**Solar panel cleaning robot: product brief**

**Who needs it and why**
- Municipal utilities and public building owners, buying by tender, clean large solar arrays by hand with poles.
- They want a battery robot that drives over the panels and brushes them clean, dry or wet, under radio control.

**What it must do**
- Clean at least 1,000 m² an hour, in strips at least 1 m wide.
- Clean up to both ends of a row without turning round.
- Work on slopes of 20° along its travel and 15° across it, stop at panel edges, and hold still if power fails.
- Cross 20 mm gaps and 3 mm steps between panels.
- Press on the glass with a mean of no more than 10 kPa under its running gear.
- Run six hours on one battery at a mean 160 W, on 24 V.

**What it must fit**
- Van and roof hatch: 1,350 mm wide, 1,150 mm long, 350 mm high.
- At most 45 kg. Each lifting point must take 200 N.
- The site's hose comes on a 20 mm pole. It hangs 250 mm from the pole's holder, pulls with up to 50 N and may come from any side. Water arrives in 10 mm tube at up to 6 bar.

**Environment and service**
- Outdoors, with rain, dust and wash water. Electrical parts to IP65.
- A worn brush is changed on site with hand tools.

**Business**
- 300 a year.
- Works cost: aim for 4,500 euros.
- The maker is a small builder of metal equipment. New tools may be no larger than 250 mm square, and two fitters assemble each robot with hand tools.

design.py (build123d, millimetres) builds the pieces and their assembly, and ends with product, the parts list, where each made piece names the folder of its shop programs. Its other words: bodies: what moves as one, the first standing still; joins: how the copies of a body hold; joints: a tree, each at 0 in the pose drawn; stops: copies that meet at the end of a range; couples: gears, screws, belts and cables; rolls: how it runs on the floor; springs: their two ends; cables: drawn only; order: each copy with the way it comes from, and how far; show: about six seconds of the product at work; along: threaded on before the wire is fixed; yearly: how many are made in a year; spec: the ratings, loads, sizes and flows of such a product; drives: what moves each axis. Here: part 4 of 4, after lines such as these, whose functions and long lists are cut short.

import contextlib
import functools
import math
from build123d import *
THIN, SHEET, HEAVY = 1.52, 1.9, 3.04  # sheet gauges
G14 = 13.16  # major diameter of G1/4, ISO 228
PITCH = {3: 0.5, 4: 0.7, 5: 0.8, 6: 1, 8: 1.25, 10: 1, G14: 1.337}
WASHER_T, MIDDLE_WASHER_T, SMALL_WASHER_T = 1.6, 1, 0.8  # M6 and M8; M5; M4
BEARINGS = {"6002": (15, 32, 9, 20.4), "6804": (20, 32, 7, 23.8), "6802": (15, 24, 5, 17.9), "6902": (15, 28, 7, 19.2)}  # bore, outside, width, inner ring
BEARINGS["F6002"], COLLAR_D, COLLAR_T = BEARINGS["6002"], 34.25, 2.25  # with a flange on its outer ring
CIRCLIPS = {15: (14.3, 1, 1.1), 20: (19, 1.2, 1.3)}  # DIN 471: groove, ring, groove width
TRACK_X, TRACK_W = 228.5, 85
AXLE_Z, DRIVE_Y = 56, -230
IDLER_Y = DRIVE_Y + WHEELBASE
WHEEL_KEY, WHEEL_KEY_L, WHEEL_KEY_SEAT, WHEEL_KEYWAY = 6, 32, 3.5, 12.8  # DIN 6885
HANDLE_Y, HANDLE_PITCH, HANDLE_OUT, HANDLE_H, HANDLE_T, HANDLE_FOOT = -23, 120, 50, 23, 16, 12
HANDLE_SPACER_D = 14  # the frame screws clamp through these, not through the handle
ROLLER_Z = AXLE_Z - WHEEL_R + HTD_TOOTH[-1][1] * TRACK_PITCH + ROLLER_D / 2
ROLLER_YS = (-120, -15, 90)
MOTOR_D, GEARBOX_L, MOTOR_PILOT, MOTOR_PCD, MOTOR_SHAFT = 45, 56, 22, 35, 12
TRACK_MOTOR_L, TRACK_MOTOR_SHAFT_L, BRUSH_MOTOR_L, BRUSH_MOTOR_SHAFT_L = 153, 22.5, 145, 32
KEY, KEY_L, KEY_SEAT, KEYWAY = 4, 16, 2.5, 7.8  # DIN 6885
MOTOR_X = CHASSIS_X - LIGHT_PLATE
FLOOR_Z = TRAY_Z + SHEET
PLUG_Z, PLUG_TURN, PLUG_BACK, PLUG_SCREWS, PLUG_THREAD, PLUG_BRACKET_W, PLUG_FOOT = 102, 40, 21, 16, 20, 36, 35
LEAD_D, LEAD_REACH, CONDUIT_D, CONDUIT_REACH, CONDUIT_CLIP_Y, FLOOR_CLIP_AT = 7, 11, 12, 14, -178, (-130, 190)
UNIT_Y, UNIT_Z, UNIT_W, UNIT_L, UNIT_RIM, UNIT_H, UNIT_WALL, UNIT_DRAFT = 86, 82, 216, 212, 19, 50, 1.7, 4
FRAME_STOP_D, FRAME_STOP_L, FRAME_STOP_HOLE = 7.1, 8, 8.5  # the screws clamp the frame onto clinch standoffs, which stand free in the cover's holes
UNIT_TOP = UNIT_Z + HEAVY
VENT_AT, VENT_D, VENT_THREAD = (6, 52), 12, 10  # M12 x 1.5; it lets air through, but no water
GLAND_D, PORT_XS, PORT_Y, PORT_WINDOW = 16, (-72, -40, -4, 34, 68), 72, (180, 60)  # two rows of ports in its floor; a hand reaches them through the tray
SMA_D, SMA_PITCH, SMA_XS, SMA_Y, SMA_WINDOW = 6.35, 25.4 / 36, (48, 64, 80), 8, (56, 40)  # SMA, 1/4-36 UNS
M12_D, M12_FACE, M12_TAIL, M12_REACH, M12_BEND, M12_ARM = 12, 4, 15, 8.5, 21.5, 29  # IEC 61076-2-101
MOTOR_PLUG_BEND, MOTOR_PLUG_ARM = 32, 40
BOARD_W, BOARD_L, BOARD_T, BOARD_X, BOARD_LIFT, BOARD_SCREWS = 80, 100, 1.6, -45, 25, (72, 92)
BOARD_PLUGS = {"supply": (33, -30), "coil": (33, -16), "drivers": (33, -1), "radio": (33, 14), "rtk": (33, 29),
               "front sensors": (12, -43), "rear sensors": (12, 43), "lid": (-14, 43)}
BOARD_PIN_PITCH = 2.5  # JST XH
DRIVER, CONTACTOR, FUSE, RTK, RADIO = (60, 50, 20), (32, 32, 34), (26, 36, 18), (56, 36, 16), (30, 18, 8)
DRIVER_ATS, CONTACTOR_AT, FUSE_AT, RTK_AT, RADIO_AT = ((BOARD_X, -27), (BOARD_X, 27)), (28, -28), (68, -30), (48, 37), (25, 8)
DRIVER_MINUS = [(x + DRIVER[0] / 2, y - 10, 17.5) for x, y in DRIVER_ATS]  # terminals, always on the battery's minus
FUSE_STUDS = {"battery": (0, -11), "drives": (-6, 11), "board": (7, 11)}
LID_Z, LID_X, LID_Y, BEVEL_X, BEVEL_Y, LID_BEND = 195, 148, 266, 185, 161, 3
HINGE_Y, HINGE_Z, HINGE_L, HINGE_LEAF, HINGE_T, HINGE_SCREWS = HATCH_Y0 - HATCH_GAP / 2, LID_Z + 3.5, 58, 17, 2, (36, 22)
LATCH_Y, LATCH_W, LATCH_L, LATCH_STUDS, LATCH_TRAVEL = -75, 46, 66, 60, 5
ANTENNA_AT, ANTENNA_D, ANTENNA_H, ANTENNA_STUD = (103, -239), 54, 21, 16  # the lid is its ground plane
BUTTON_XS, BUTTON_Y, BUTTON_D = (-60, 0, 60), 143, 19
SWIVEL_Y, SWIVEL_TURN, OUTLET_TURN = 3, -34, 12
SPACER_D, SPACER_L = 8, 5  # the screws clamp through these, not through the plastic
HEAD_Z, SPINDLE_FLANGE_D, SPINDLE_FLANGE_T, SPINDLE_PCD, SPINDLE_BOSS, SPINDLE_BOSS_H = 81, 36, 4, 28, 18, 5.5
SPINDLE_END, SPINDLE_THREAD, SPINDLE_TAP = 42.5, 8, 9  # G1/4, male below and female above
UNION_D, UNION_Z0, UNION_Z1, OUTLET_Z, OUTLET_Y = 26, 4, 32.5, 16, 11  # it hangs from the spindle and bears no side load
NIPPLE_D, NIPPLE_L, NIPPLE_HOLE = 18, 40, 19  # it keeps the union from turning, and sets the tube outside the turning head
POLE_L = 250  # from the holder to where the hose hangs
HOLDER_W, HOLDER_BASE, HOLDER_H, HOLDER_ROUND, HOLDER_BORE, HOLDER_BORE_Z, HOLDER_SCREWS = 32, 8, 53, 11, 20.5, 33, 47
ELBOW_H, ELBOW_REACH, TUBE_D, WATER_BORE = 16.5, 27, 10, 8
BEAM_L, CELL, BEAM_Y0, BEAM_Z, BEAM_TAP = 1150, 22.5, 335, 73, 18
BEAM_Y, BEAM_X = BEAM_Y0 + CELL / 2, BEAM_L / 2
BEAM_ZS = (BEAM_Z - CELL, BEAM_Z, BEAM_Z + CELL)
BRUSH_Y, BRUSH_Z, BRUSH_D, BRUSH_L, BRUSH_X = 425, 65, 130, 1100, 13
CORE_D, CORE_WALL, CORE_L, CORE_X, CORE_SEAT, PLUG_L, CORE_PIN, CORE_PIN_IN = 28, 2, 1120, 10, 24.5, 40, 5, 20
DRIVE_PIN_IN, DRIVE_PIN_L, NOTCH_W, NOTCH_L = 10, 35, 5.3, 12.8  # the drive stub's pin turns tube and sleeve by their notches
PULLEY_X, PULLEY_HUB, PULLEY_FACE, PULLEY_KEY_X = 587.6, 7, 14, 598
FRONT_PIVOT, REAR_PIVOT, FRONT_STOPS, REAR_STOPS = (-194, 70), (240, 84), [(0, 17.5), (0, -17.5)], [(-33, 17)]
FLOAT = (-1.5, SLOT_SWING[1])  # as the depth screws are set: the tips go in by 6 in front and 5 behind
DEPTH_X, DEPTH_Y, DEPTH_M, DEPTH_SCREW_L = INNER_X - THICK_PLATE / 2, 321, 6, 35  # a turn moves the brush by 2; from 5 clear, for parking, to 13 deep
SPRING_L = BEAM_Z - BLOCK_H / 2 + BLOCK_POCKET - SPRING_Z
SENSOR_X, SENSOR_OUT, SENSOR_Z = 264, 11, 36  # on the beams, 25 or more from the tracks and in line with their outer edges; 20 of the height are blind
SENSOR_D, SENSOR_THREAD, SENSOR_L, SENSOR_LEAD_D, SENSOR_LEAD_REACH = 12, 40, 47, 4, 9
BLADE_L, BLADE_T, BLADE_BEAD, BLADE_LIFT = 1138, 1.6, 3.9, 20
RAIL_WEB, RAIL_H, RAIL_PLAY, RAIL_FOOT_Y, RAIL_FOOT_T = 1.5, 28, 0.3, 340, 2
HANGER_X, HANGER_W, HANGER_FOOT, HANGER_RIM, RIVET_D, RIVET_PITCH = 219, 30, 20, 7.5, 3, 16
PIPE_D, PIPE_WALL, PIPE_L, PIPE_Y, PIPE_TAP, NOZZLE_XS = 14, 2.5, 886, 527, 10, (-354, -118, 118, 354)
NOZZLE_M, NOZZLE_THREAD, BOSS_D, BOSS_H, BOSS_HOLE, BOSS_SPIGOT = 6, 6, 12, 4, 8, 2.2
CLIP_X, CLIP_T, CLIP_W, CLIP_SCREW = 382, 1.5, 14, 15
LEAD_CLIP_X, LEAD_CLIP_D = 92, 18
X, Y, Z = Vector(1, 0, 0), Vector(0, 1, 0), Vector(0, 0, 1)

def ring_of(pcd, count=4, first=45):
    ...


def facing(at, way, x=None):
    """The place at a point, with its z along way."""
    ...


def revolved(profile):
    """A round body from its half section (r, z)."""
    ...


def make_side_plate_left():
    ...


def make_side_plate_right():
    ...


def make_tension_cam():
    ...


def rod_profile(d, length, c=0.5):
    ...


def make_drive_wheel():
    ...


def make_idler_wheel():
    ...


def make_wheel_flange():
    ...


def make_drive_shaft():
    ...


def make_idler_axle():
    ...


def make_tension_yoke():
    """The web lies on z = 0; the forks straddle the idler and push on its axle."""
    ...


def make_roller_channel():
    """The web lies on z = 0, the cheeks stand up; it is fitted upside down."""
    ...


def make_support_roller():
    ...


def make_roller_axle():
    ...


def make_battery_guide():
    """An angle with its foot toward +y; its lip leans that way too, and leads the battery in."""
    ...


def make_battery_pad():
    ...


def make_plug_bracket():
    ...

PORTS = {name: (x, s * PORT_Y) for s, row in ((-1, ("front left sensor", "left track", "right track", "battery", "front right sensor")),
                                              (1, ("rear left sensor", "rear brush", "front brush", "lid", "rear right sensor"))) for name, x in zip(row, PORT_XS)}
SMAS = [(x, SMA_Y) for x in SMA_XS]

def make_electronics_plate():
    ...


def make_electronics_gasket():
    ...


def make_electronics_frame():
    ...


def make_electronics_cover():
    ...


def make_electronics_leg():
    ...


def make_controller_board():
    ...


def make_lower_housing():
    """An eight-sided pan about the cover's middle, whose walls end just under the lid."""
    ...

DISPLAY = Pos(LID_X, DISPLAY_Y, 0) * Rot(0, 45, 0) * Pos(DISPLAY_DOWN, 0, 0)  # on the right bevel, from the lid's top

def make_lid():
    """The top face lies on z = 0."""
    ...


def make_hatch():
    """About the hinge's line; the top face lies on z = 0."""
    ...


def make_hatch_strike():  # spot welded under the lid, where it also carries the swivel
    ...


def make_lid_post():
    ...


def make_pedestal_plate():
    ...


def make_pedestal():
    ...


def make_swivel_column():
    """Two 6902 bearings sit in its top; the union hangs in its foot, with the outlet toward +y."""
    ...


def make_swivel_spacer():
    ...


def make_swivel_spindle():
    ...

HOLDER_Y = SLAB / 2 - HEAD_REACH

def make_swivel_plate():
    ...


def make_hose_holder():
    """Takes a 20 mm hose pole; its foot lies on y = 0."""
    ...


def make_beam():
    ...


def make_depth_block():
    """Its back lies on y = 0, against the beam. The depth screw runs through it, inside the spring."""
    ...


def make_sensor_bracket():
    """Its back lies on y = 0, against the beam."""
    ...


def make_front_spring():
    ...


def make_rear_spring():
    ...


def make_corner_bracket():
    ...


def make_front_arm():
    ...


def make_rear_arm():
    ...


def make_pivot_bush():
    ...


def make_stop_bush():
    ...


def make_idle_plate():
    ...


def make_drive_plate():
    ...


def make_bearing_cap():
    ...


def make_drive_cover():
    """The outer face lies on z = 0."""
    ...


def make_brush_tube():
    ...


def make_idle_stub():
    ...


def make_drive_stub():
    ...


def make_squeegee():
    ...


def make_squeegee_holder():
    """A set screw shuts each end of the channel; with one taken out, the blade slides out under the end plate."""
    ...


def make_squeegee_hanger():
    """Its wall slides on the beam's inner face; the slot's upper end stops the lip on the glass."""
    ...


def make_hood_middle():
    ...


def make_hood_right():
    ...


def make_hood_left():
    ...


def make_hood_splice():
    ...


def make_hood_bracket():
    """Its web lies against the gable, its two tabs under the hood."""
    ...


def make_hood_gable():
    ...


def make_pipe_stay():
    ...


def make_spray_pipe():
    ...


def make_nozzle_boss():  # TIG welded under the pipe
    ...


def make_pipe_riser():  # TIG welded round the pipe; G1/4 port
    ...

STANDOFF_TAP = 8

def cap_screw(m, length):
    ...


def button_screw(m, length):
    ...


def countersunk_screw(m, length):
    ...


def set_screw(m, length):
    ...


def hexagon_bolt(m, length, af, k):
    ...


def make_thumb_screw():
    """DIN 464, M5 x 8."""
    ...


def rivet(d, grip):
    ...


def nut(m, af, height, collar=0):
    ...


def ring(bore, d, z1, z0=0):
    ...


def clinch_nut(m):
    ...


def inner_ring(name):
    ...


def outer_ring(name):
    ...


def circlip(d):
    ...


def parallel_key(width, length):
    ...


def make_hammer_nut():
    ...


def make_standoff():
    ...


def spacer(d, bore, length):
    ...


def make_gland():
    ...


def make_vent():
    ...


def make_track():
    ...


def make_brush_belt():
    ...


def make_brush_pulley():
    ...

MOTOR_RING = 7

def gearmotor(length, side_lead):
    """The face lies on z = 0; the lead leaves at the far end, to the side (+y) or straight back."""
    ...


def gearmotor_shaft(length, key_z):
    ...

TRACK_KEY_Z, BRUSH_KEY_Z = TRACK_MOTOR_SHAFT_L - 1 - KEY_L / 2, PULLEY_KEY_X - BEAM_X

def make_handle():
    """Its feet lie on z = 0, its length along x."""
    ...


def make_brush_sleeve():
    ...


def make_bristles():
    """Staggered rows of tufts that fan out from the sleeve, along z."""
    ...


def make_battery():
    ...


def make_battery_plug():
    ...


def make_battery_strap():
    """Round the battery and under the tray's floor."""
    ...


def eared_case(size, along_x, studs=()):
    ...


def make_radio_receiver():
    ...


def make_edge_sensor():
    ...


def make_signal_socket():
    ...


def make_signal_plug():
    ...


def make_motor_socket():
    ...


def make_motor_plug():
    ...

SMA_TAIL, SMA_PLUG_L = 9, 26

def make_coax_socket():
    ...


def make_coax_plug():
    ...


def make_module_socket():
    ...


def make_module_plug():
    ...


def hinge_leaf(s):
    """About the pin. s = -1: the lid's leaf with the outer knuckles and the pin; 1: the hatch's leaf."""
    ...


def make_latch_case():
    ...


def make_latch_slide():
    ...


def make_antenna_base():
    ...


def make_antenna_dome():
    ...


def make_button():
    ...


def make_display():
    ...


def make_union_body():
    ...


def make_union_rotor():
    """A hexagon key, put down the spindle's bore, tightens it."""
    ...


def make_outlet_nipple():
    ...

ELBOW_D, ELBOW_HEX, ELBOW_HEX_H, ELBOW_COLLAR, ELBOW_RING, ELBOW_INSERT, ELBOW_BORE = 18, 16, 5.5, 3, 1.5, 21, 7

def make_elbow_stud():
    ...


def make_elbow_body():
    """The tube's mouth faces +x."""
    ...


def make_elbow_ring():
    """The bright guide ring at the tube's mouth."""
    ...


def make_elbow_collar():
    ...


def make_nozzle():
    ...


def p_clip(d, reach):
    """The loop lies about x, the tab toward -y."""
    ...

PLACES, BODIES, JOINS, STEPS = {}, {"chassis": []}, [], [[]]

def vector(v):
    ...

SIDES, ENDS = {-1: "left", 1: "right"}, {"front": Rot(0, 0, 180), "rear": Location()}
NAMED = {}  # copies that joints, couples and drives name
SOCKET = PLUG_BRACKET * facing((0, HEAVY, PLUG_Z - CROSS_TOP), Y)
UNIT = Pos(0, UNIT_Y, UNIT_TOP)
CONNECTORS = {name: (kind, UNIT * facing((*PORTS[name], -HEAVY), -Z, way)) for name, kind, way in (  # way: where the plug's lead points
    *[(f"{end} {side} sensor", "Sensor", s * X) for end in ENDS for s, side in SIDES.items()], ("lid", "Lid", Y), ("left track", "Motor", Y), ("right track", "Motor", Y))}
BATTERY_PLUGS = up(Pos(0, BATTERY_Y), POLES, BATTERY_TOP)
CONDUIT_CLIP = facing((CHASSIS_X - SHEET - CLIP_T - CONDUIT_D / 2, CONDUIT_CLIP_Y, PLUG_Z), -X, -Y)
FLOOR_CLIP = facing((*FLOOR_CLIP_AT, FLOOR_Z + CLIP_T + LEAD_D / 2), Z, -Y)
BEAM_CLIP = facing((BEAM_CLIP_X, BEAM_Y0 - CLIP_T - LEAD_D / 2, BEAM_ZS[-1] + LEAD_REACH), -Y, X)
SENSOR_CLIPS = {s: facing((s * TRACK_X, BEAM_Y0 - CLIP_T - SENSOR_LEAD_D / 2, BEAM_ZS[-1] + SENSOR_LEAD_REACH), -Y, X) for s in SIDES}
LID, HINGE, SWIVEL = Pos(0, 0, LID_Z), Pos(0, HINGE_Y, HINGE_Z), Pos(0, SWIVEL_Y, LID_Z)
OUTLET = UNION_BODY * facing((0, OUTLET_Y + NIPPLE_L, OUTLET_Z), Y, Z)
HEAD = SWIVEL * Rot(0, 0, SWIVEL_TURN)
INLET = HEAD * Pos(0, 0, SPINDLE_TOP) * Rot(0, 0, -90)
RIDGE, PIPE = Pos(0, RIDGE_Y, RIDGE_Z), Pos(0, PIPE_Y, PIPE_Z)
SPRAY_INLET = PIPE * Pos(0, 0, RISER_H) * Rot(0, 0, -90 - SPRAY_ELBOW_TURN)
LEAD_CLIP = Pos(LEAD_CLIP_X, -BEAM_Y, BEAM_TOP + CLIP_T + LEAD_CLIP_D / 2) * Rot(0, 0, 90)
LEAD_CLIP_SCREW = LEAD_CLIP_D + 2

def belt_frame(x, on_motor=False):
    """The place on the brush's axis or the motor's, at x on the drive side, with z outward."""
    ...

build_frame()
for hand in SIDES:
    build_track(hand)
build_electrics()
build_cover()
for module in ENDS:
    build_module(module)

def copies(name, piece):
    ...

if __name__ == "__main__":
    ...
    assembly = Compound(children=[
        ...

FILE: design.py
        *copies("Track motor", gearmotor(TRACK_MOTOR_L, True)),  # Track motor
        *copies("Track motor shaft", gearmotor_shaft(TRACK_MOTOR_SHAFT_L, TRACK_KEY_Z)),  # Track motor shaft
        *copies("Track motor ring", ring(MOTOR_D - 2, MOTOR_D, MOTOR_RING)),  # Track motor ring
        *copies("Countersunk screw M4x12", countersunk_screw(4, 12)),  # Countersunk screw M4x12
        *copies("Key 4x16", parallel_key(KEY, KEY_L)),  # Key 4x16
        *copies("Hexagon screw M5x12", hexagon_bolt(5, 12, 8, 3.5)),  # Hexagon screw M5x12
        *copies("Drive shaft", make_drive_shaft()),  # Drive shaft
        *copies("Key 6x32", parallel_key(WHEEL_KEY, WHEEL_KEY_L)),  # Key 6x32
        *copies("Drive wheel", make_drive_wheel()),  # Drive wheel
        *copies("Wheel flange", make_wheel_flange()),  # Wheel flange
        *copies("Button screw M4x8", button_screw(4, 8)),  # Button screw M4x8
        *copies("Circlip 20", circlip(20)),  # Circlip 20
        *copies("Tension cam", make_tension_cam()),  # Tension cam
        *copies("Idler wheel", make_idler_wheel()),  # Idler wheel
        *copies("Bearing 6002 inner ring", inner_ring("6002")),  # Bearing 6002 inner ring
        *copies("Bearing 6002 outer ring", outer_ring("6002")),  # Bearing 6002 outer ring
        *copies("Idler axle", make_idler_axle()),  # Idler axle
        *copies("Circlip 15", circlip(15)),  # Circlip 15
        *copies("Tension yoke", make_tension_yoke()),  # Tension yoke
        *copies("Roller channel", make_roller_channel()),  # Roller channel
        *copies("Roller axle", make_roller_axle()),  # Roller axle
        *copies("Support roller", make_support_roller()),  # Support roller
        *copies("Button screw M5x12", button_screw(5, 12)),  # Button screw M5x12
        *copies("Cap screw M6x30", cap_screw(6, 30)),  # Cap screw M6x30
        *copies("Track", make_track()),  # Track
        *copies("Bearing 6802 inner ring", inner_ring("6802")),  # Bearing 6802 inner ring
        *copies("Bearing 6802 outer ring", outer_ring("6802")),  # Bearing 6802 outer ring
        *copies("Side plate left", make_side_plate_left()),  # Side plate left
        *copies("Washer M8", ring(8.4, 16, WASHER_T)),  # Washer M8
        *copies("Handle", make_handle()),  # Handle
        *copies("Spacer M8x12", spacer(HANDLE_SPACER_D, 8.4, HANDLE_FOOT)),  # Spacer M8x12
        *copies("Cap screw M8x35", cap_screw(8, 35)),  # Cap screw M8x35
        *copies("Side plate right", make_side_plate_right()),  # Side plate right
        *copies("Conduit clip", p_clip(CONDUIT_D, CONDUIT_REACH)),  # Conduit clip
        *copies("Cap screw M5x6", cap_screw(5, 6)),  # Cap screw M5x6
        *copies("Cable clip", p_clip(LEAD_D, LEAD_REACH)),  # Cable clip
        *copies("Cap screw M5x10", cap_screw(5, 10)),  # Cap screw M5x10
        *copies("Lock nut M5", nut(5, 8, 4.7, 1.6)),  # Lock nut M5
        *copies("Sensor bracket", make_sensor_bracket()),  # Sensor bracket
        *copies("Sensor nut M12", nut(SENSOR_D, 17, 4)),  # Sensor nut M12
        *copies("Button screw M5x25", button_screw(5, 25)),  # Button screw M5x25
        *copies("Sensor clip", p_clip(SENSOR_LEAD_D, SENSOR_LEAD_REACH)),  # Sensor clip
        *copies("Edge sensor", make_edge_sensor()),  # Edge sensor
        *copies("Plug bracket", make_plug_bracket()),  # Plug bracket
        *copies("Cap screw M4x10", cap_screw(4, 10)),  # Cap screw M4x10
        *copies("Module socket", make_module_socket()),  # Module socket
        *copies("Socket nut M20", nut(PLUG_THREAD, 24, 4)),  # Socket nut M20
        *copies("Module plug", make_module_plug()),  # Module plug
        *copies("Electronics plate", make_electronics_plate()),  # Electronics plate
        *copies("Clinch nut M4", clinch_nut(4)),  # Clinch nut M4
        *copies("Clinch standoff M4x8", ring(4, FRAME_STOP_D, FRAME_STOP_L)),  # Clinch standoff M4x8
        *copies("Clinch stud M4x10", revolved(rod_profile(4, 10, 0.1))),  # Clinch stud M4x10
        *copies("Clinch stud M3x10", revolved(rod_profile(3, 10, 0.1))),  # Clinch stud M3x10
        *copies("Electronics leg", make_electronics_leg()),  # Electronics leg
        *copies("Cable gland M16", make_gland()),  # Cable gland M16
        *copies("Gland nut M16", nut(GLAND_D, 19, 4)),  # Gland nut M16
        *copies("Motor socket", make_motor_socket()),  # Motor socket
        *copies("Motor plug", make_motor_plug()),  # Motor plug
        *copies("Lid socket", make_signal_socket()),  # Lid socket
        *copies("Lid plug", make_signal_plug()),  # Lid plug
        *copies("Sensor socket", make_signal_socket()),  # Sensor socket
        *copies("Sensor plug", make_signal_plug()),  # Sensor plug
        *copies("Coax socket", make_coax_socket()),  # Coax socket
        *copies("Coax nut", nut(SMA_D, 8, 2)),  # Coax nut
        *copies("Coax plug", make_coax_plug()),  # Coax plug
        *copies("Vent M12", make_vent()),  # Vent M12
        *copies("Vent nut M12", nut(VENT_D, 15, 4)),  # Vent nut M12
        *copies("Motor driver", eared_case(DRIVER, True)),  # Motor driver
        *copies("Contactor", eared_case(CONTACTOR, False, [(-9, 0), (9, 0)])),  # Contactor
        *copies("Fuse holder", eared_case(FUSE, False, FUSE_STUDS.values())),  # Fuse holder
        *copies("RTK and 4G unit", eared_case(RTK, True)),  # RTK and 4G unit
        *copies("Lock nut M3", nut(3, 5.5, 2.4, 1.6)),  # Lock nut M3
        *copies("Radio receiver", make_radio_receiver()),  # Radio receiver
        *copies("Standoff M3x25", make_standoff()),  # Standoff M3x25
        *copies("Controller board", make_controller_board()),  # Controller board
        *copies("Cap screw M3x6", cap_screw(3, 6)),  # Cap screw M3x6
        *copies("Electronics gasket", make_electronics_gasket()),  # Electronics gasket
        *copies("Electronics cover", make_electronics_cover()),  # Electronics cover
        *copies("Electronics frame", make_electronics_frame()),  # Electronics frame
        *copies("Washer M4", ring(4.3, 9, SMALL_WASHER_T)),  # Washer M4
        *copies("Battery guide", make_battery_guide()),  # Battery guide
        *copies("Battery pad", make_battery_pad()),  # Battery pad
        *copies("Battery", make_battery()),  # Battery
        *copies("Battery strap", make_battery_strap()),  # Battery strap
        *copies("Battery plug", make_battery_plug()),  # Battery plug
        *copies("Lower housing", make_lower_housing()),  # Lower housing
        *copies("Lid post", make_lid_post()),  # Lid post
        *copies("Lid", make_lid()),  # Lid
        *copies("Hatch strike", make_hatch_strike()),  # Hatch strike
        *copies("Hatch", make_hatch()),  # Hatch
        *copies("Latch case", make_latch_case()),  # Latch case
        *copies("Latch slide", make_latch_slide()),  # Latch slide
        *copies("Lock nut M4", nut(4, 7, 3.2, 1.8)),  # Lock nut M4
        *copies("Hinge lid leaf", hinge_leaf(-1)),  # Hinge lid leaf
        *copies("Hinge hatch leaf", hinge_leaf(1)),  # Hinge hatch leaf
        *copies("Antenna base", make_antenna_base()),  # Antenna base
        *copies("Antenna dome", make_antenna_dome()),  # Antenna dome
        *copies("Push button", make_button()),  # Push button
        *copies("Button nut M19", nut(BUTTON_D, 22, 4)),  # Button nut M19
        *copies("Battery display", make_display()),  # Battery display
        *copies("Pedestal plate", make_pedestal_plate()),  # Pedestal plate
        *copies("Pedestal", make_pedestal()),  # Pedestal
        *copies("Swivel column", make_swivel_column()),  # Swivel column
        *copies("Bearing 6902 inner ring", inner_ring("6902")),  # Bearing 6902 inner ring
        *copies("Bearing 6902 outer ring", outer_ring("6902")),  # Bearing 6902 outer ring
        *copies("Swivel spacer", make_swivel_spacer()),  # Swivel spacer
        *copies("Swivel spindle", make_swivel_spindle()),  # Swivel spindle
        *copies("Rotary union body", make_union_body()),  # Rotary union body
        *copies("Rotary union rotor", make_union_rotor()),  # Rotary union rotor
        *copies("Countersunk screw M3x8", countersunk_screw(3, 8)),  # Countersunk screw M3x8
        *copies("Outlet nipple", make_outlet_nipple()),  # Outlet nipple
        *copies("Spacer M4x5", spacer(SPACER_D, 4.3, SPACER_L)),  # Spacer M4x5
        *copies("Cap screw M4x16", cap_screw(4, 16)),  # Cap screw M4x16
        *copies("Outlet elbow stud", make_elbow_stud()),  # Outlet elbow stud
        *copies("Outlet elbow body", make_elbow_body()),  # Outlet elbow body
        *copies("Outlet elbow ring", make_elbow_ring()),  # Outlet elbow ring
        *copies("Outlet elbow collar", make_elbow_collar()),  # Outlet elbow collar
        *copies("Swivel plate", make_swivel_plate()),  # Swivel plate
        *copies("Hose holder", make_hose_holder()),  # Hose holder
        *copies("Set screw M5x10", set_screw(5, 10)),  # Set screw M5x10
        *copies("Elbow stud", make_elbow_stud()),  # Elbow stud
        *copies("Elbow body", make_elbow_body()),  # Elbow body
        *copies("Elbow ring", make_elbow_ring()),  # Elbow ring
        *copies("Elbow collar", make_elbow_collar()),  # Elbow collar
        *copies("Washer M6", ring(6.4, 12, WASHER_T)),  # Washer M6
        *copies("Beam", make_beam()),  # Beam
        *copies("Hammer nut M5", make_hammer_nut()),  # Hammer nut M5
        *copies("Lead clip", p_clip(LEAD_CLIP_D, LEAD_CLIP_SCREW)),  # Lead clip
        *copies("Front spring", make_front_spring()),  # Front spring
        *copies("Rear spring", make_rear_spring()),  # Rear spring
        *copies("Depth block", make_depth_block()),  # Depth block
        *copies("Button screw M5x30", button_screw(5, 30)),  # Button screw M5x30
        *copies("Depth screw M6x35", hexagon_bolt(DEPTH_M, DEPTH_SCREW_L, 10, 4)),  # Depth screw M6x35
        *copies("Thin nut M6", nut(DEPTH_M, 10, 3.2)),  # Thin nut M6
        *copies("Corner bracket", make_corner_bracket()),  # Corner bracket
        *copies("Front arm", make_front_arm()),  # Front arm
        *copies("Pivot bush", make_pivot_bush()),  # Pivot bush
        *copies("Brush tube", make_brush_tube()),  # Brush tube
        *copies("Drive stub", make_drive_stub()),  # Drive stub
        *copies("Idle stub", make_idle_stub()),  # Idle stub
        *copies("Spring pin 5x28", ring(3, CORE_PIN, 13.7, -13.7)),  # Spring pin 5x28
        *copies("Spring pin 5x35", ring(3, CORE_PIN, DRIVE_PIN_L / 2, -DRIVE_PIN_L / 2)),  # Spring pin 5x35
        *copies("Brush sleeve", make_brush_sleeve()),  # Brush sleeve
        *copies("Bristles", make_bristles()),  # Bristles
        *copies("Idle plate", make_idle_plate()),  # Idle plate
        *copies("Bearing F6002 inner ring", inner_ring("F6002")),  # Bearing F6002 inner ring
        *copies("Bearing F6002 outer ring", outer_ring("F6002")),  # Bearing F6002 outer ring
        *copies("Drive plate", make_drive_plate()),  # Drive plate
        *copies("Bearing cap", make_bearing_cap()),  # Bearing cap
        *copies("Button screw M4x10", button_screw(4, 10)),  # Button screw M4x10
        *copies("Brush motor", gearmotor(BRUSH_MOTOR_L, False)),  # Brush motor
        *copies("Brush motor shaft", gearmotor_shaft(BRUSH_MOTOR_SHAFT_L, BRUSH_KEY_Z)),  # Brush motor shaft
        *copies("Brush motor ring", ring(MOTOR_D - 2, MOTOR_D, MOTOR_RING)),  # Brush motor ring
        *copies("Hexagon screw M4x16", hexagon_bolt(4, 16, 7, 2.8)),  # Hexagon screw M4x16
        *copies("Brush pulley", make_brush_pulley()),  # Brush pulley
        *copies("Set screw M4x6", set_screw(4, 6)),  # Set screw M4x6
        *copies("Brush belt", make_brush_belt()),  # Brush belt
        *copies("Drive cover", make_drive_cover()),  # Drive cover
        *copies("Insert M4", ring(4, 5, 0, -8)),  # Insert M4
        *copies("Button screw M4x14", button_screw(4, 14)),  # Button screw M4x14
        *copies("Large washer M6", ring(6.4, 18, WASHER_T)),  # Large washer M6
        *copies("Cap screw M6x16", cap_screw(6, 16)),  # Cap screw M6x16
        *copies("Stop bush", make_stop_bush()),  # Stop bush
        *copies("Cap screw M5x16", cap_screw(5, 16)),  # Cap screw M5x16
        *copies("Nut M5", nut(5, 8, 4.7)),  # Nut M5
        *copies("Cap screw M5x35", cap_screw(5, 35)),  # Cap screw M5x35
        *copies("Squeegee", make_squeegee()),  # Squeegee
        *copies("Squeegee holder", make_squeegee_holder()),  # Squeegee holder
        *copies("Squeegee hanger", make_squeegee_hanger()),  # Squeegee hanger
        *copies("Rivet 3x3.9", rivet(RIVET_D, RAIL_FOOT_T + SHEET)),  # Rivet 3x3.9
        *copies("Set screw M5x5", set_screw(5, 5)),  # Set screw M5x5
        *copies("Washer M5", ring(5.3, 10, MIDDLE_WASHER_T)),  # Washer M5
        *copies("Thumb screw M5x8", make_thumb_screw()),  # Thumb screw M5x8

        *copies("Rear arm", make_rear_arm()),  # Rear arm
        *copies("Hood middle", make_hood_middle()),  # Hood middle
        *copies("Hood splice", make_hood_splice()),  # Hood splice
        *copies("Hood left", make_hood_left()),  # Hood left
        *copies("Pipe stay", make_pipe_stay()),  # Pipe stay
        *copies("Hood bracket", make_hood_bracket()),  # Hood bracket
        *copies("Cap screw M5x8", cap_screw(5, 8)),  # Cap screw M5x8
        *copies("Hood gable", make_hood_gable()),  # Hood gable
        *copies("Hood right", make_hood_right()),  # Hood right
        *copies("Spray pipe", make_spray_pipe()),  # Spray pipe
        *copies("Pipe riser", make_pipe_riser()),  # Pipe riser
        *copies("Nozzle boss", make_nozzle_boss()),  # Nozzle boss
        *copies("Pipe clip", p_clip(PIPE_D, CLIP_SCREW)),  # Pipe clip
        *copies("Pipe plug", set_screw(10, 8)),  # Pipe plug
        *copies("Fan nozzle", make_nozzle()),  # Fan nozzle
    ])


# ======== The product
def made(name, material, finish, **more):
    return {name: {"folder": name.lower().replace(" ", "_"), "material": material, "finish": finish, **more}}


def bought(name, what, material, finish, grams, *threads, **more):
    return {name: {"bought": what, "material": material, "finish": finish, "grams": grams, **({"threads": list(threads)} if threads else {}), **more}}


def thread(male, d, pitch, z0, z1, at=Location()):
    return {"male": male, "d": d, "pitch": pitch, "from": vector((at * Pos(0, 0, z0)).position), "to": vector((at * Pos(0, 0, z1)).position)}


def gearmotor_pieces(kind, what, grams, first):
    taps = [thread(False, 4, PITCH[4], 0, -10, Pos(p)) for p in ring_of(MOTOR_PCD, first=first)]
    return {**bought(f"{kind} motor", what, "mild steel", "black paint", grams, *taps), **bought(f"{kind} motor shaft", what, "steel C45", "bright steel", 38),
            **bought(f"{kind} motor ring", what, "aluminium 6061", "aluminium", 3)}


PLATE_AL, SHEET_AL, EXTRUDED, STAINLESS = "aluminium 6061-T6", "aluminium 5052-H32", "aluminium 6063-T6", "stainless steel 303"
BLACK, BRIGHT, LID_GREY, HOOD_GREY, CASE_GREY = "#343437 anodised", "aluminium", "#97a5a9 paint", "#3a3e42 paint", "#474859 plastic"
STANDARDS = {"Cap screw": "ISO4762", "Button screw": "ISO7380", "Countersunk screw": "ISO10642", "Set screw": "ISO4026", "Hexagon screw": "ISO4017", "Lock nut": "ISO10511",
             "Depth screw": "ISO4017", "Nut": "ISO4032", "Thin nut": "ISO4035", "Dowel pin": "ISO2338", "Washer": "ISO7089", "Clinch nut": "CLINCH", "Clinch standoff": "STANDOFF", "Clinch stud": "STUD"}
UNION, ELBOW, BRUSH = "rotary elbow union G1/4 female for water, 10 bar, slow turning, with EPDM seals and a hexagon socket", "push-in elbow G1/4 for 10 mm tube, swivelling, with a metal guide ring, 10 bar", "tufted roller brush sleeve 130 x 1100, nylon on PVC, notched for a drive pin"
LATCH, BUTT_HINGE = "flush slam latch 46 x 66 with spring, stainless", "butt hinge 58 x 34, stainless"
ANTENNA = "dome combination antenna 54 mm for GNSS, 4G and 2.4 GHz, M16 stud, three coaxial leads, IP67"
RING_GRAMS = {"6002": (10, 20), "F6002": (10, 22), "6804": (7, 11), "6802": (3, 4), "6902": (6, 10)}

pieces = {}
for entry in (
    *[made(name, PLATE_AL, BLACK) for name in ("Side plate left", "Side plate right", "Inner plate", "Motor plate", "Spacer bar", "Tension cam", "Cross member", "Sensor bracket", "Front arm", "Rear arm", "Idle plate", "Drive plate")],
    *[made(name, PLATE_AL, "#555553 anodised") for name in ("Swivel plate", "Pedestal plate")],
    *[made(name, PLATE_AL, BRIGHT) for name in ("Tie rod", "Electronics leg", "Lid post", "Swivel column", "Hose holder", "Depth block", "Bearing cap", "Brush tube", "Spray pipe", "Pipe riser", "Nozzle boss")],
    *[made(name, EXTRUDED, BRIGHT) for name in ("Drive wheel", "Idler wheel", "Beam", "Corner bracket")],
    *[made(name, SHEET_AL, BLACK) for name in ("Roller channel", "Battery guide", "Plug bracket", "Pipe stay")],
    *[made(name, SHEET_AL, BRIGHT) for name in ("Wheel flange", "Electronics plate", "Electronics frame", "Hood splice", "Hood bracket")],
    *[made(name, SHEET_AL, "#2c2c2f paint") for name in ("Chassis tray", "Lower housing")],
    *[made(name, SHEET_AL, LID_GREY) for name in ("Lid", "Hatch", "Hatch strike")],
    *[made(name, SHEET_AL, HOOD_GREY) for name in ("Hood left", "Hood middle", "Hood right", "Hood gable")],
    *[made(name, STAINLESS, "stainless steel") for name in ("Drive shaft", "Idler axle", "Roller axle", "Tension bar", "Swivel spindle", "Swivel spacer", "Drive stub", "Idle stub", "Pivot bush", "Stop bush")],
    *[made(name, "ASA", CASE_GREY) for name in ("Drive cover", "Pedestal")],
    made("Battery pad", "rubber EPDM", "black rubber"),
    made("Electronics gasket", "foam", "black rubber"),  # closed-cell EPDM
    *[made(name, "stainless steel 304", "stainless steel") for name in ("Tension yoke", "Squeegee hanger", "Front spring", "Rear spring")],
    made("Support roller", "acetal (POM)", "white plastic"),
    made("Electronics cover", "ABS", "light grey plastic"),
    made("Controller board", "FR4", "green"),
    made("Squeegee", "rubber EPDM", "#6e3a30 rubber"),
    made("Squeegee holder", EXTRUDED, BLACK),
    *[{name: {"bought": f"{STANDARDS[kind]} {size}", "finish": "stainless steel", "material": "stainless steel 304"}} for name in PLACES for kind, _, size in [name.rpartition(" ")] if kind in STANDARDS],
    bought("Large washer M6", "large washer ISO 7093 6.4 x 18 x 1.6, stainless", "stainless steel 304", "stainless steel", 2.8),
    *[bought(f"Bearing {name} {part} ring", f"stainless ball bearing {name}-2RS, {bore} x {outside} x {width}, rubber contact seals, waterproof grease", "stainless steel 420", "stainless steel", grams)
      for name, (bore, outside, width, _) in BEARINGS.items() for part, grams in zip(("inner", "outer"), RING_GRAMS[name])],
    {"Insert M4": {"bought": "INSERT M4x8"}, "Cable gland M16": {"bought": "GLAND M16"}, "Rivet 3x3.9": {"bought": "RIVET 3x3.9", "material": "aluminium 5052", "finish": "aluminium"}},
    bought("Thumb screw M5x8", "knurled thumb screw M5 x 8, with collar, head 20 x 11.5", STAINLESS, "stainless steel", 15.2, thread(True, 5, PITCH[5], 0, -8)),
    bought("Vent M12", "screw-in membrane vent M12 x 1.5, ePTFE, with O-ring, IP68", "PA6", "black plastic", 3, thread(True, VENT_D, 1.5, 0, -VENT_THREAD)),
    *[bought(f"Circlip {d}", f"shaft circlip DIN 471 {d} x {t}, groove {root} x {width}", "stainless spring steel 301", "stainless steel", round(0.0032 * d * d, 1), flexible=True) for d, (root, t, width) in CIRCLIPS.items()],
    *[bought(f"Key {w}x{length}", f"parallel key DIN6885 A {w} x {w} x {length}, stainless", "stainless steel 316", "stainless steel", round(w * w * length * 0.0075, 1)) for w, length in ((KEY, KEY_L), (WHEEL_KEY, WHEEL_KEY_L))],
    *[bought(name, f"panel nut M{m} x {pitch}", "brass", "nickel", grams, thread(False, m, pitch, 0, 4))
      for name, m, pitch, grams in (("Gland nut M16", GLAND_D, 1.5, 5), ("Sensor nut M12", SENSOR_D, 1, 5), ("Vent nut M12", VENT_D, 1.5, 2.8), ("Button nut M19", BUTTON_D, 1, 5), ("Socket nut M20", PLUG_THREAD, 1, 5))],
    *[bought(f"Spring pin 5x{length}", f"slotted spring pin ISO 8752 5 x {length}, heavy duty, stainless", "stainless spring steel 301", "stainless steel", round(0.093 * length, 1)) for length in (CORE_D, DRIVE_PIN_L)],
    bought("Hammer nut M5", "hammer nut for profile 20, slot 6, M5, steel", "mild steel", "zinc steel", 1, thread(False, 5, PITCH[5], 1.3, -3.1)),
    bought("Standoff M3x25", "hexagon standoff M3 x 25, female-female, 5.5 across flats, brass", "brass", "brass", 4.8,
           thread(False, 3, PITCH[3], 0, STANDOFF_TAP), thread(False, 3, PITCH[3], BOARD_LIFT, BOARD_LIFT - STANDOFF_TAP)),
    bought("Spacer M4x5", "aluminium round spacer M4 x 5, plain, outside 8", "aluminium 6061", "aluminium", 0.5),
    bought("Spacer M8x12", "stainless round spacer M8 x 12, plain, outside 14", "stainless steel 304", "stainless steel", 9.3),
    bought("Track", "timing belt HTD 1200-8M-85 with a 6 mm rubber grip back, endless, 150 teeth", "rubber", "#403e3c rubber", 1150, flexible=True),
    bought("Brush belt", "timing belt round-tooth 5 mm, high power, 9 wide, endless, 365 long, 73 teeth", "rubber", "black rubber", 11, flexible=True),
    bought("Brush pulley", "timing pulley HTD 5M, 24 teeth, 9 mm belt, bore 12, keyway", "aluminium 6061", "aluminium", 45, thread(False, 4, PITCH[4], MOTOR_SHAFT / 2, 13, facing((0, 0, PULLEY_HUB / 2), Y))),
    gearmotor_pieces("Track", "brushless planetary gear motor 45 mm, 24 V 100 W, 47:1, 66 rpm, 11 N m, Hall sensors, power-off brake, IP65", 1250, 0),
    gearmotor_pieces("Brush", "brushless planetary gear motor 45 mm, 24 V 100 W, 10:1, 300 rpm, 2.7 N m, Hall sensors, IP65", 1050, 45),
    bought("Handle", "bridge handle, holes 120 apart, for M8 screws in 14 mm sleeves, rated 500 N", "PA6-GF30", "#2b2b2d plastic", 85),
    bought("Brush sleeve", BRUSH, "PVC", "white plastic", 450),
    bought("Bristles", BRUSH, "PA6", "#0c0c0e plastic", 1000),
    bought("Battery", "lithium-ion battery pack 24 V 50 Ah with protection board (BMS) and thermistor, IP65", "ABS", "#8b8d8f plastic", 7300),
    bought("Battery plug", "keyed single-pole battery plug 24 V 60 A, IP67", "PA6", "black plastic", 25),
    bought("Battery strap", "hook-and-loop strap 25 x 750", "webbing", "black fabric", 21, flexible=True),
    bought("Motor driver", "two-channel brushless motor driver 24 V 2 x 12 A, RS-485, with brake outputs", "aluminium 6063", "blue paint", 120),
    bought("Contactor", "contactor 24 V 50 A, coil 24 V 2 W", "PBT-GF30", "black plastic", 70),
    bought("Fuse holder", "two-way fuse holder with a common feed, with fuses 32 V 30 A and 32 V 3 A", "PA6", "red plastic", 35),
    bought("RTK and 4G unit", "RTK receiver and 4G modem 5 V 2 W, with two coaxial ports", "ABS", "dark grey plastic", 70),
    bought("Radio receiver", "radio receiver 2.4 GHz, 5 V 0.3 W, SBUS, with a coaxial port", "ABS", "black plastic", 10),
    bought("Edge sensor", "ultrasonic sensor M12, 20 to 150 mm, 24 V 0.5 W, NPN, IP67", "PBT-GF30", "black plastic", 15, thread(True, SENSOR_D, 1, 0, SENSOR_THREAD)),
    *[entry for kind, pins, rating in (("Sensor", 4, "250 V, 4 A"), ("Lid", 8, "30 V, 2 A")) for entry in (
        bought(f"{kind} socket", f"prewired M12 panel socket, A-coded, {pins} pins, M16 body, {rating}, IP67", "brass", "nickel", 21,
               thread(True, GLAND_D, 1.5, 0, -M12_TAIL), thread(False, M12_D, 1, M12_FACE, M12_FACE - M12_REACH - 0.5)),
        bought(f"{kind} plug", f"overmoulded M12 lead plug, A-coded, {pins} pins, angled, {rating}, IP67", "TPU", "black plastic", 23, thread(True, M12_D, 1, M12_FACE - M12_REACH, M12_FACE)))],
    bought("Motor socket", "round panel socket 10-pole 24 V 15 A, keyed, IP68", "PA6", "black plastic", 15, thread(True, PLUG_THREAD, 1, 0, -11), thread(True, PLUG_THREAD, 1, 3, 14)),
    bought("Motor plug", "round cable plug 10-pole 24 V 15 A, keyed, angled, IP68", "PA6", "black plastic", 35, thread(False, PLUG_THREAD, 1, 4, 14)),
    bought("Coax socket", "SMA bulkhead socket 50 ohm, with O-ring, IP67", "brass", "gold", 5, thread(True, SMA_D, SMA_PITCH, 0, -SMA_TAIL), thread(True, SMA_D, SMA_PITCH, 2, 9)),
    bought("Coax nut", "panel nut 1/4-36 UNS", "brass", "gold", 0.4, thread(False, SMA_D, SMA_PITCH, 0, 2)),
    bought("Coax plug", "SMA cable plug 50 ohm for RG174, IP67", "brass", "gold", 4, thread(False, SMA_D, SMA_PITCH, 4, 9)),
    bought("Module socket", "round panel socket 8-pole 24 V 15 A, keyed, IP68", "PA6", "black plastic", 18, thread(True, PLUG_THREAD, 1, 0, -11), thread(True, PLUG_THREAD, 1, 3, 14)),
    bought("Module plug", "round cable plug 8-pole 24 V 15 A, keyed, IP68", "PA6", "black plastic", 30, thread(False, PLUG_THREAD, 1, 4, 14)),
    *[bought(name, BUTT_HINGE, "stainless steel 304", "stainless steel", 18) for name in ("Hinge lid leaf", "Hinge hatch leaf")],
    *[bought(name, LATCH, "stainless steel 304", "stainless steel", 35) for name in ("Latch case", "Latch slide")],
    bought("Antenna base", ANTENNA, "aluminium 6061", "aluminium", 90, thread(True, ANTENNA_STUD, 1.5, 0, -12)),
    bought("Antenna dome", ANTENNA, "ASA", "#f0f0fa plastic", 10),
    bought("Push button", "latching push switch 19 mm, flush, with a lit ring, 24 V 3 A, IP67", "stainless steel 304", "stainless steel", 18, thread(True, BUTTON_D, 1, 0, -14)),
    bought("Battery display", "snap-in battery meter 24 V 0.2 W, IP65", "ABS", "#2a3038 plastic", 25),
    bought("Rotary union body", UNION, "stainless steel 304", "stainless steel", 95, thread(False, G14, PITCH[G14], 0, -8, facing((0, OUTLET_Y, OUTLET_Z), Y))),
    bought("Rotary union rotor", UNION, "stainless steel 304", "stainless steel", 16, thread(False, G14, PITCH[G14], SPINDLE_END, SPINDLE_END - SPINDLE_THREAD - 0.5)),
    bought("Outlet nipple", "extension nipple G1/4 x 40, male and female", "stainless steel 304", "stainless steel", 60, thread(True, G14, PITCH[G14], 0, -7), thread(False, G14, PITCH[G14], NIPPLE_L, NIPPLE_L - 9)),
    *[entry for kind, what, finish in (("Elbow", ELBOW, "black plastic"), ("Outlet elbow", f"white {ELBOW}", "white plastic")) for entry in (
        bought(f"{kind} stud", what, "brass", "nickel", 14.3, thread(True, G14, PITCH[G14], 0, -7)), bought(f"{kind} body", what, "pbt", finish, 9),
        bought(f"{kind} ring", what, "brass", "nickel", 2.5), bought(f"{kind} collar", what, "pom", finish, 0.6))],
    bought("Fan nozzle", "flat fan nozzle M6, 120 degrees, 1 l/min at 3 bar, with thread sealant", "acetal (POM)", "black plastic", 1, thread(True, NOZZLE_M, PITCH[NOZZLE_M], 0, -NOZZLE_THREAD)),
    bought("Pipe plug", "taper screw plug DIN 906 M10 x 1, with sealant", "stainless steel 304", "stainless steel", 3.5, thread(True, 10, PITCH[10], 0, -8)),
    bought("Pipe clip", "P-clip 14 mm, rubber lined", "stainless steel 304", "black rubber", 6),
    bought("Cable clip", "P-clip 7 mm, rubber lined", "stainless steel 304", "black rubber", 4),
    bought("Sensor clip", "P-clip 4 mm, rubber lined", "stainless steel 304", "black rubber", 3),
    bought("Conduit clip", "P-clip 12 mm, rubber lined", "stainless steel 304", "black rubber", 5),
    bought("Lead clip", "P-clip 18 mm, rubber lined", "stainless steel 304", "black rubber", 8),
):
    pieces.update(entry)


def hinge(name, on, moves, y, z, way=1, **more):
    return {"name": name, "type": "hinge", "on": on, "moves": moves, "at": [0, y, z], "axis": [way, 0, 0], **more}


HATCH_OPEN = 122  # it then leans on the antenna
joints, couples, drives, stops, springs = [], [], [], [], []
for hand, side in SIDES.items():
    track = [hinge(f"{side} track", "chassis", f"{side} drive", DRIVE_Y, AXLE_Z), hinge(f"{side} idler", "chassis", f"{side} idler", IDLER_Y, AXLE_Z),
             *[hinge(f"{side} roller {k}", "chassis", f"{side} roller {k}", y, ROLLER_Z) for k, y in enumerate(ROLLER_YS, 1)]]
    joints += [{**joint, "at": [hand * TRACK_X, *joint["at"][1:]]} for joint in track]
    couples += [{"follows": f"{side} {part}", "drive": f"{side} track", "between": [NAMED[side, part], NAMED[side, "wheel"]], "belt": NAMED[side, "track"]}
                for part in ("idler", *[f"roller {k + 1}" for k in range(len(ROLLER_YS))])]
    drives.append({"joint": f"{side} track", "by": NAMED[side, "motor"], "rated": 11, "peak": 22, "speed": 396, "brake": True})
for module, way, pivot in (("front", -1, FRONT_PIVOT), ("rear", 1, REAR_PIVOT)):
    # What the springs leave of its weight, 13 to 28 N, presses a module into its bristles, as far as the depth screws let it
    joints += [hinge(f"{module} float", "chassis", f"{module} module", *pivot, way, range=list(FLOAT), holds_by="load"),
               hinge(f"{module} brush", f"{module} module", f"{module} brush", way * BRUSH_Y, BRUSH_Z),
               {**hinge(f"{module} brush motor", f"{module} module", f"{module} brush motor", 0, 0), "at": vector((ENDS[module] * belt_frame(BEAM_X, True)).position)}]
    stops += [{"joint": f"{module} float", "at": angle, "between": pair}
              for angle, pair in zip(FLOAT, ([NAMED[module, "depth"], NAMED[SIDES[way], "inner plate"]], [NAMED[module, -1], NAMED[module, "stop"]]))]
    springs += [{"copy": f"{module.title()} spring-{k}", "from": ["chassis", vector(seat.position)], "to": [f"{module} module", vector(seat.position + SPRING_L * Z)]}
                for k, seat in enumerate(PLACES[f"{module.title()} spring"], 1)]
    couples.append({"follows": f"{module} brush motor", "drive": f"{module} brush", "between": NAMED[module, "belt"][0], "belt": NAMED[module, "belt"][1]})
    drives.append({"joint": f"{module} brush", "by": NAMED[module, "motor"], "rated": 2.7, "peak": 6, "speed": 1800, "brake": False})
joints += [
    {"name": "swivel", "type": "hinge", "on": "chassis", "moves": "swivel", "at": [0, SWIVEL_Y, LID_Z + HEAD_Z], "axis": [0, 0, 1]},
    hinge("hatch", "chassis", "hatch", HINGE_Y, HINGE_Z, range=[0, HATCH_OPEN], after={"latch": LATCH_TRAVEL, "swivel": -70}, holds_by="hand"),
    {"name": "latch", "type": "slide", "on": "hatch", "moves": "latch", "at": [0, LATCH_Y, LID_Z], "axis": [0, -1, 0], "range": [0, LATCH_TRAVEL], "holds_by": ["Latch slide-1", "Latch case-1"]},
    {"name": "squeegee", "type": "slide", "on": "rear module", "moves": "squeegee", "at": [0, BEAM_Y0, BEAM_ZS[0]], "axis": [0, 0, -1], "range": [0, BLADE_LIFT], "holds_by": ["Beam-2", "Squeegee hanger-1"]},
]
stops += [{"joint": "squeegee", "at": 0, "between": ["Squeegee holder-1", "Beam-2"]}, {"joint": "squeegee", "at": BLADE_LIFT, "between": ["Squeegee hanger-1", "Thumb screw M5x8-1"]}]


CABLE_BEND = 3.4  # radius, in diameters


def cable(d, finish, *corners):
    """The corners of its way are (x, y, z) on the chassis, or (body, x, y, z); each is rounded off."""
    bodies, spots = zip(*[(p[0], Vector(*p[1:])) if isinstance(p[0], str) else ("chassis", Vector(*p)) for p in corners])
    legs = [b - a for a, b in zip(spots, spots[1:])]
    ways = [leg.normalized() for leg in legs]
    wanted = [0, *[CABLE_BEND * d * math.tan(math.radians(a.get_angle(b) / 2)) for a, b in zip(ways, ways[1:])], 0]
    shares = [min(1, leg.length / (a + b)) for leg, a, b in zip(legs, wanted, wanted[1:])]
    through = [(bodies[0], spots[0], ways[0])]
    for k, (a, b) in enumerate(zip(ways, ways[1:]), 1):
        back = wanted[k] * min(shares[k - 1:k + 1])
        crown = spots[k] + (b - a).normalized() * back * math.tan(math.radians(a.get_angle(b) / 4))
        through += [(bodies[k], spots[k] - a * back, a), (bodies[k], crown, (a + b).normalized()), (bodies[k], spots[k] + b * back, b)]
    through.append((bodies[-1], spots[-1], ways[-1]))
    apart = [point for point, after in zip(through, through[1:]) if (after[1] - point[1]).length > 0.3] + through[-1:]
    return {"d": d, "finish": finish, "through": [[body, vector(at), vector(way)] for body, at, way in apart]}


def spot(place, x=0, y=0, z=0):
    return tuple((place * Pos(x, y, z)).position)


def water_tube():
    """One free bow from the swivel's outlet to the spray pipe's elbow; each end is pushed into its elbow."""
    start, end = [[Vector(spot(elbow, x, 0, ELBOW_H)) for x in (ELBOW_REACH - ELBOW_INSERT + 2, ELBOW_REACH, ELBOW_REACH + 80)] for elbow in (OUTLET, SPRAY_INLET)]
    bow = Bezier(*start[1:], (-10, 160, LID_Z + 120), *end[:0:-1])
    through = [("chassis", start[0], bow % 0), *[("chassis", bow @ u, bow % u) for u in (0, 0.04, 0.08, 0.14, 0.25, 0.4)],
               *[("rear module", bow @ u, bow % u) for u in (0.8, 0.9, 1)], ("rear module", end[0], bow % 1)]
    return {"d": TUBE_D, "finish": "white plastic", "through": [[body, vector(at), vector(way)] for body, at, way in through]}


def from_gland(name, aside=0):
    """From inside the electronics unit down through a gland to the tray's floor."""
    return [(PORTS[name][0] + aside, UNIT_Y + PORTS[name][1], z) for z in (UNIT_TOP + 7, ON_FLOOR)]


def from_connector(name, run):
    """Out of an angled plug under the electronics unit, and so far straight on."""
    kind, place = CONNECTORS[name]
    arm, bend = (MOTOR_PLUG_ARM, MOTOR_PLUG_BEND) if kind == "Motor" else (M12_ARM, M12_BEND)
    return spot(place, arm, 0, bend), spot(place, arm + run, 0, bend)


def in_unit(d, finish, *points):
    return cable(d, finish, *[spot(UNIT, *p) for p in points])


def board_plug(name, lift=0):
    return BOARD_X + BOARD_PLUGS[name][0], BOARD_PLUGS[name][1], BOARD_LIFT + BOARD_T + lift


def to_sensor(s, end):
    """Over the cross member and the inner plate, past the depth screw to a clip on the beam, and down into the edge sensor."""
    way = round(Plane(ENDS[end]).y_dir.Y)
    _, y, z = SENSOR_CLIPS[s].position
    on_beam = [(TRACK_X - 20, y, z), (TRACK_X + 12, y, z), *[(SENSOR_X, BEAM_Y0 - SENSOR_OUT, top) for top in (z, SENSOR_Z + SENSOR_L)]]
    return [*[(s * x, way * y, z) for x, y, z in ((122, 255, 92), (122, 294, 90), (178, 304, 98))], *on_body(f"{end} module", *[(s * x, way * y, z) for x, y, z in on_beam])]


def coax(k):
    """From the antenna's stud along the battery, down behind it and up into its plug."""
    (x, y), (foot, reach), aside = ANTENNA_AT, SMAS[k], 3.2 * (k - 1)
    return cable(2.8, LEAD, (x + aside, y, LID_Z - 12), (x + aside, y, LID_Z - 28), (107 + aside, -200, LID_Z - 28), (107 + aside, -46, LID_Z - 28), (foot + 10, -32, LID_Z - 48), (foot, -32, 44),
                 (foot, UNIT_Y + reach, 44), (foot, UNIT_Y + reach, UNIT_Z - SMA_PLUG_L))


def fuse_stud(name, lift=0):
    return FUSE_AT[0] + FUSE_STUDS[name][0], FUSE_AT[1] + FUSE_STUDS[name][1], FUSE[2] + 3 + lift


def socket(end, z):
    return spot(ENDS[end] * SOCKET, z=z)


def brush_motor_lead(end, z):
    return (f"{end} module", *spot(ENDS[end] * belt_frame(BEAM_X, True), 0, 10, -BRUSH_MOTOR_L - 9 - z))


def on_body(body, *corners):
    return [(body, *corner) for corner in corners]


def from_plug(name):
    return board_plug(name, 7), board_plug(name, 20 if name == "lid" else 17)


def from_supply(pin):
    """Up from pin 1 (plus) or pin 2 (minus) of the board's supply plug."""
    return [(x, y + (pin - 1.5) * BOARD_PIN_PITCH, z) for x, y, z in from_plug("supply")]


ON_FLOOR, LEAD = FLOOR_Z + 3.6, "black rubber"
TRACK_LEAD_X, TRACK_LEAD_Z = MOTOR_X - TRACK_MOTOR_L + 18.5, AXLE_Z + MOTOR_D / 2 + 5
CONDUIT = [spot(CONDUIT_CLIP, 56), socket("front", -44), socket("front", -22)]
#   24 V battery, 50 Ah: 4 mm2 from its plus plug to the fuse holder. Its 30 A fuse feeds the contactor (4 mm2), its 3 A fuse the controller board (0.5 mm2).
#   Minus, not switched: from the battery to both motor drivers, and from the front driver's minus terminal to the controller board (0.5 mm2).
#   24 V drives, 20 A rated and 44 A for seconds: from the contactor to both motor drivers, 2.5 mm2; each channel gives 12 A, a motor takes 5 A rated and 11 A peak.
#   24 V signals, 0.3 A: from the board, behind the power button, to the contactor's coil, the start button's ring, the display and the edge sensors.
#   5 V, 0.6 A: the board's converter, through JST PH plugs to the radio receiver and the RTK unit (0.2 mm2); 3.3 V, 0.1 A: the board's regulator, to its chips.
# Loads and inputs:
#   Track motors with Hall sensors and brakes: the front driver's two channels and brake outputs, one 7 mm lead each, through a socket and plug.
#   Brush motors with Hall sensors: the rear driver's two channels, one 7 mm lead each, through a socket and plug.
#   Edge sensors: four board inputs, each through its own M12 socket and plug. Drivers: the board's RS-485 port, with a TVS array. Radio receiver: the board's SBUS inverter.
#   Power, start and stop buttons and display: the lid lead, with an M12 plug. The stop button lies in series with the contactor's coil and so cuts all drives.
#   Antenna: three coaxial leads with SMA plugs, to the radio receiver, the 4G modem and the RTK receiver, which feeds the GNSS amplifier.
cables = [
    water_tube(),
    # Track motors and battery; the battery's gland has a twin-hole insert
    *[cable(7, LEAD, *from_connector(f"{side} track", 54), (s * 134, 108, ON_FLOOR), (s * 134, -100, ON_FLOOR), (s * 134, -170, TRACK_LEAD_Z), (s * 134, DRIVE_Y, TRACK_LEAD_Z), (s * TRACK_LEAD_X, DRIVE_Y, TRACK_LEAD_Z))
      for s, side in SIDES.items()],
    *[cable(4, colour, *from_gland("battery", s * 2.1), (38 + s * 2.1, -27, ON_FLOOR + 4), spot(plug, 0, 40, 8), spot(plug, 0, 12, 8)) for s, colour, plug in zip(SIDES, (LEAD, "red rubber"), BATTERY_PLUGS)],
    # Brush motors: to the sockets, the front lead in a corrugated conduit, and on from the plugs
    cable(7, LEAD, *from_gland("front brush"), (50, 124, ON_FLOOR + 12), (148, 124, ON_FLOOR), (148, -96, ON_FLOOR), spot(CONDUIT_CLIP, -24), *CONDUIT),
    cable(CONDUIT_D, "black plastic", spot(CONDUIT_CLIP, -CLIP_W / 2), *CONDUIT),
    cable(7, LEAD, *from_gland("rear brush"), (-92, UNIT_Y + PORT_Y, ON_FLOOR + 8), spot(FLOOR_CLIP, 32), spot(FLOOR_CLIP, -31), (FLOOR_CLIP_AT[0], 221, PLUG_Z), socket("rear", -40), socket("rear", -22)),
    cable(7, LEAD, socket("front", 57), socket("front", 69), *on_body("front module", (-52, -350, 122), (-25, -368, 120), spot(LEAD_CLIP, -19, 12), spot(LEAD_CLIP, 19, -12), (226, -318, 116), (320, -302, 120)),
          brush_motor_lead("front", 14), brush_motor_lead("front", 0)),
    cable(7, LEAD, socket("rear", 57), socket("rear", 69), *on_body("rear module", (56, 346, 122), (24, 360, 122), (-55, 330, 120), spot(BEAM_CLIP, 30), spot(BEAM_CLIP, -30), (-255, 305, 117), (-335, 304, 117)), brush_motor_lead("rear", 30), brush_motor_lead("rear", 0)),
    # Edge sensors and antenna
    *[cable(SENSOR_LEAD_D, LEAD, *from_connector(f"front {side} sensor", 21), (s * 122, -100, 50), (s * 122, -170, 92), *to_sensor(s, "front")) for s, side in SIDES.items()],
    *[cable(SENSOR_LEAD_D, LEAD, *from_connector(f"rear {side} sensor", 17), (s * 116, 226, 62), *to_sensor(s, "rear")) for s, side in SIDES.items()],
    *map(coax, range(len(SMAS))),
    # Buttons and display; the lead's loop lets the lid be set aside
    cable(5, LEAD, *from_connector("lid", 10), (34, 212, 85), (34, 212, LID_Z - 20), (-120, 228, LID_Z - 20), (-120, 190, LID_Z - 20), (0, 180, LID_Z - 20), (0, BUTTON_Y + 6, LID_Z - 20)),
    *[cable(2, LEAD, (0, BUTTON_Y, LID_Z - 22), (x / 6, BUTTON_Y, LID_Z - 27), (5 * x / 6, BUTTON_Y, LID_Z - 27), (x, BUTTON_Y, LID_Z - 22)) for x in BUTTON_XS if x],
    cable(3, LEAD, (BUTTON_XS[-1] + 6, BUTTON_Y, LID_Z - 20), (118, 110, LID_Z - 20), (120, -50, LID_Z - 24), (140, -90, LID_Z - 32), spot(LID * DISPLAY, z=-12)),
    # Cores inside the electronics unit
    in_unit(3.5, "red rubber", *[(PORTS["battery"][0] + 2, -PORT_Y, z) for z in (7, 26)], (56, -56, 26), fuse_stud("battery")),
    in_unit(3.5, "red rubber", fuse_stud("drives"), fuse_stud("drives", 19), (CONTACTOR_AT[0] + 9, CONTACTOR_AT[1], CONTACTOR[2] + 3.5)),
    *[in_unit(3, "red rubber", (CONTACTOR_AT[0] - 9, CONTACTOR_AT[1], CONTACTOR[2] + 3), (4, -22, 37), (4, -17, 12), *[(4, y + 10, 12)] * (y > 0), (x + DRIVER[0] / 2, y + 10, 12)) for x, y in DRIVER_ATS],
    *[in_unit(3, LEAD, *[(PORTS["battery"][0] - 2, -PORT_Y, high) for high in (7, z)], (-2, -56, z), (-2, y, z), (x, y, z)) for x, y, z in DRIVER_MINUS],
    *[in_unit(3, LEAD, (x, s * PORT_Y, 8), (x, s * PORT_Y, 18.5), (end, s * (DRIVER_ATS[1][1] + DRIVER[1] / 2), 18.5)) for s in (-1, 1) for x, end in zip(PORT_XS[1:], (-50, -24))],
    *[in_unit(2.5, LEAD, *from_plug(name), (*PORTS[port], from_plug(name)[1][2]), (*PORTS[port], M12_TAIL - HEAVY))
      for name, port in (("lid", "lid"), *[(f"{end} sensors", f"{end} {side} sensor") for end in ENDS for side in SIDES.values()])],
    *[in_unit(1.4, LEAD, (*at, SMA_TAIL - HEAVY), (*at, 14), end) for at, end in zip(SMAS, ((RADIO_AT[0] + 5, RADIO_AT[1], RADIO[2]), *[(x, RTK_AT[1] - RTK[1] / 2, 14) for x in (58, 70)]))],
    in_unit(2, "red rubber", *from_supply(1), (28, -42, 44), (70, -34, 44), fuse_stud("board")),
    in_unit(2, LEAD, *from_supply(2), *[(3, -29, z) for z in (44, 10)], DRIVER_MINUS[0]),
    *[in_unit(2, LEAD, *from_plug(name), *way) for name, way in (
        ("coil", [(CONTACTOR_AT[0], CONTACTOR_AT[1] + 11, z) for z in (44, CONTACTOR[2])]),
        ("drivers", [(8, -2, 44), (8, -5, 7), (BOARD_X + DRIVER[0] / 2, -6, 7)]), ("radio", [(12, 10, 44), (RADIO_AT[0] - 6, RADIO_AT[1], RADIO[2])]), ("rtk", [(14, 33, 44), (RTK_AT[0] - 16, RTK_AT[1], RTK[2])]))],
    in_unit(2, LEAD, *[(BOARD_X + DRIVER[0] / 2 + x, y, 5) for x, y in ((0, -9), (9, -9), (9, 9), (0, 9))]),
]

product = {
    "name": "Tracked solar panel cleaning robot",
    "yearly": 300,
    "pieces": pieces,
    "bodies": BODIES,
    "joins": JOINS,
    "joints": joints,
    "stops": stops,
    "couples": couples,
    "springs": springs,
    "drives": drives,
    "rolls": {"along": [0, -1, 0], "wheels": [[f"{side} track", NAMED[side, "wheel"]] for side in SIDES.values()]},  # it runs on the tracks round these wheels
    "cables": cables,
    "order": STEPS[0],
    "show": [
        {"move": {"front brush": 720, "rear brush": -720}, "seconds": 1, "steady": True},
        {"move": {"roll": 600, "front brush": 2880, "rear brush": -2880, "swivel": -120}, "seconds": 2.5, "steady": True},
        {"move": {"front float": 6, "rear float": 6, "squeegee": BLADE_LIFT}, "seconds": 0.6},
        {"move": {"front float": 0, "rear float": 0}, "seconds": 0.6},
        {"move": {"roll": 0, "front brush": 4680, "rear brush": -4680, "swivel": 0}, "seconds": 2, "steady": True},
        {"move": {"squeegee": 0}, "seconds": 0.4},
    ],
    "spec": {
        "size": [1224, None, None],
        "grams": 41700,
        "volts": 24, "watts": 160, "ip": 65, "run_hours": 6,
        "loads": [*[{"on": NAMED[side, "handle"], "newtons": 442, "way": [0, 0, 1]} for side in SIDES.values()], {"on": "Hose holder-1", "newtons": 50, "way": [0, -1, 0]},
                  {"on": "Hose holder-1", "newtons": 50, "way": [0, 0, -1], "at": vector(spot(HEAD, 0, HOLDER_Y - POLE_L, HEAD_Z - HOLDER_BASE + HOLDER_BORE_Z))}],
        "flows": [{"of": "water", "bar": 6, "in": vector(spot(INLET, ELBOW_REACH - 3, 0, ELBOW_H)), "out": vector(spot(OUTLET, ELBOW_REACH - 3, 0, ELBOW_H)), "bore": 6},
                  {"of": "water", "bar": 6, "in": vector(spot(SPRAY_INLET, ELBOW_REACH - 3, 0, ELBOW_H)), "out": vector(spot(PIPE, NOZZLE_XS[0], 0, -PIPE_D / 2 - BOSS_H - 4)), "bore": 1}],
    },
}
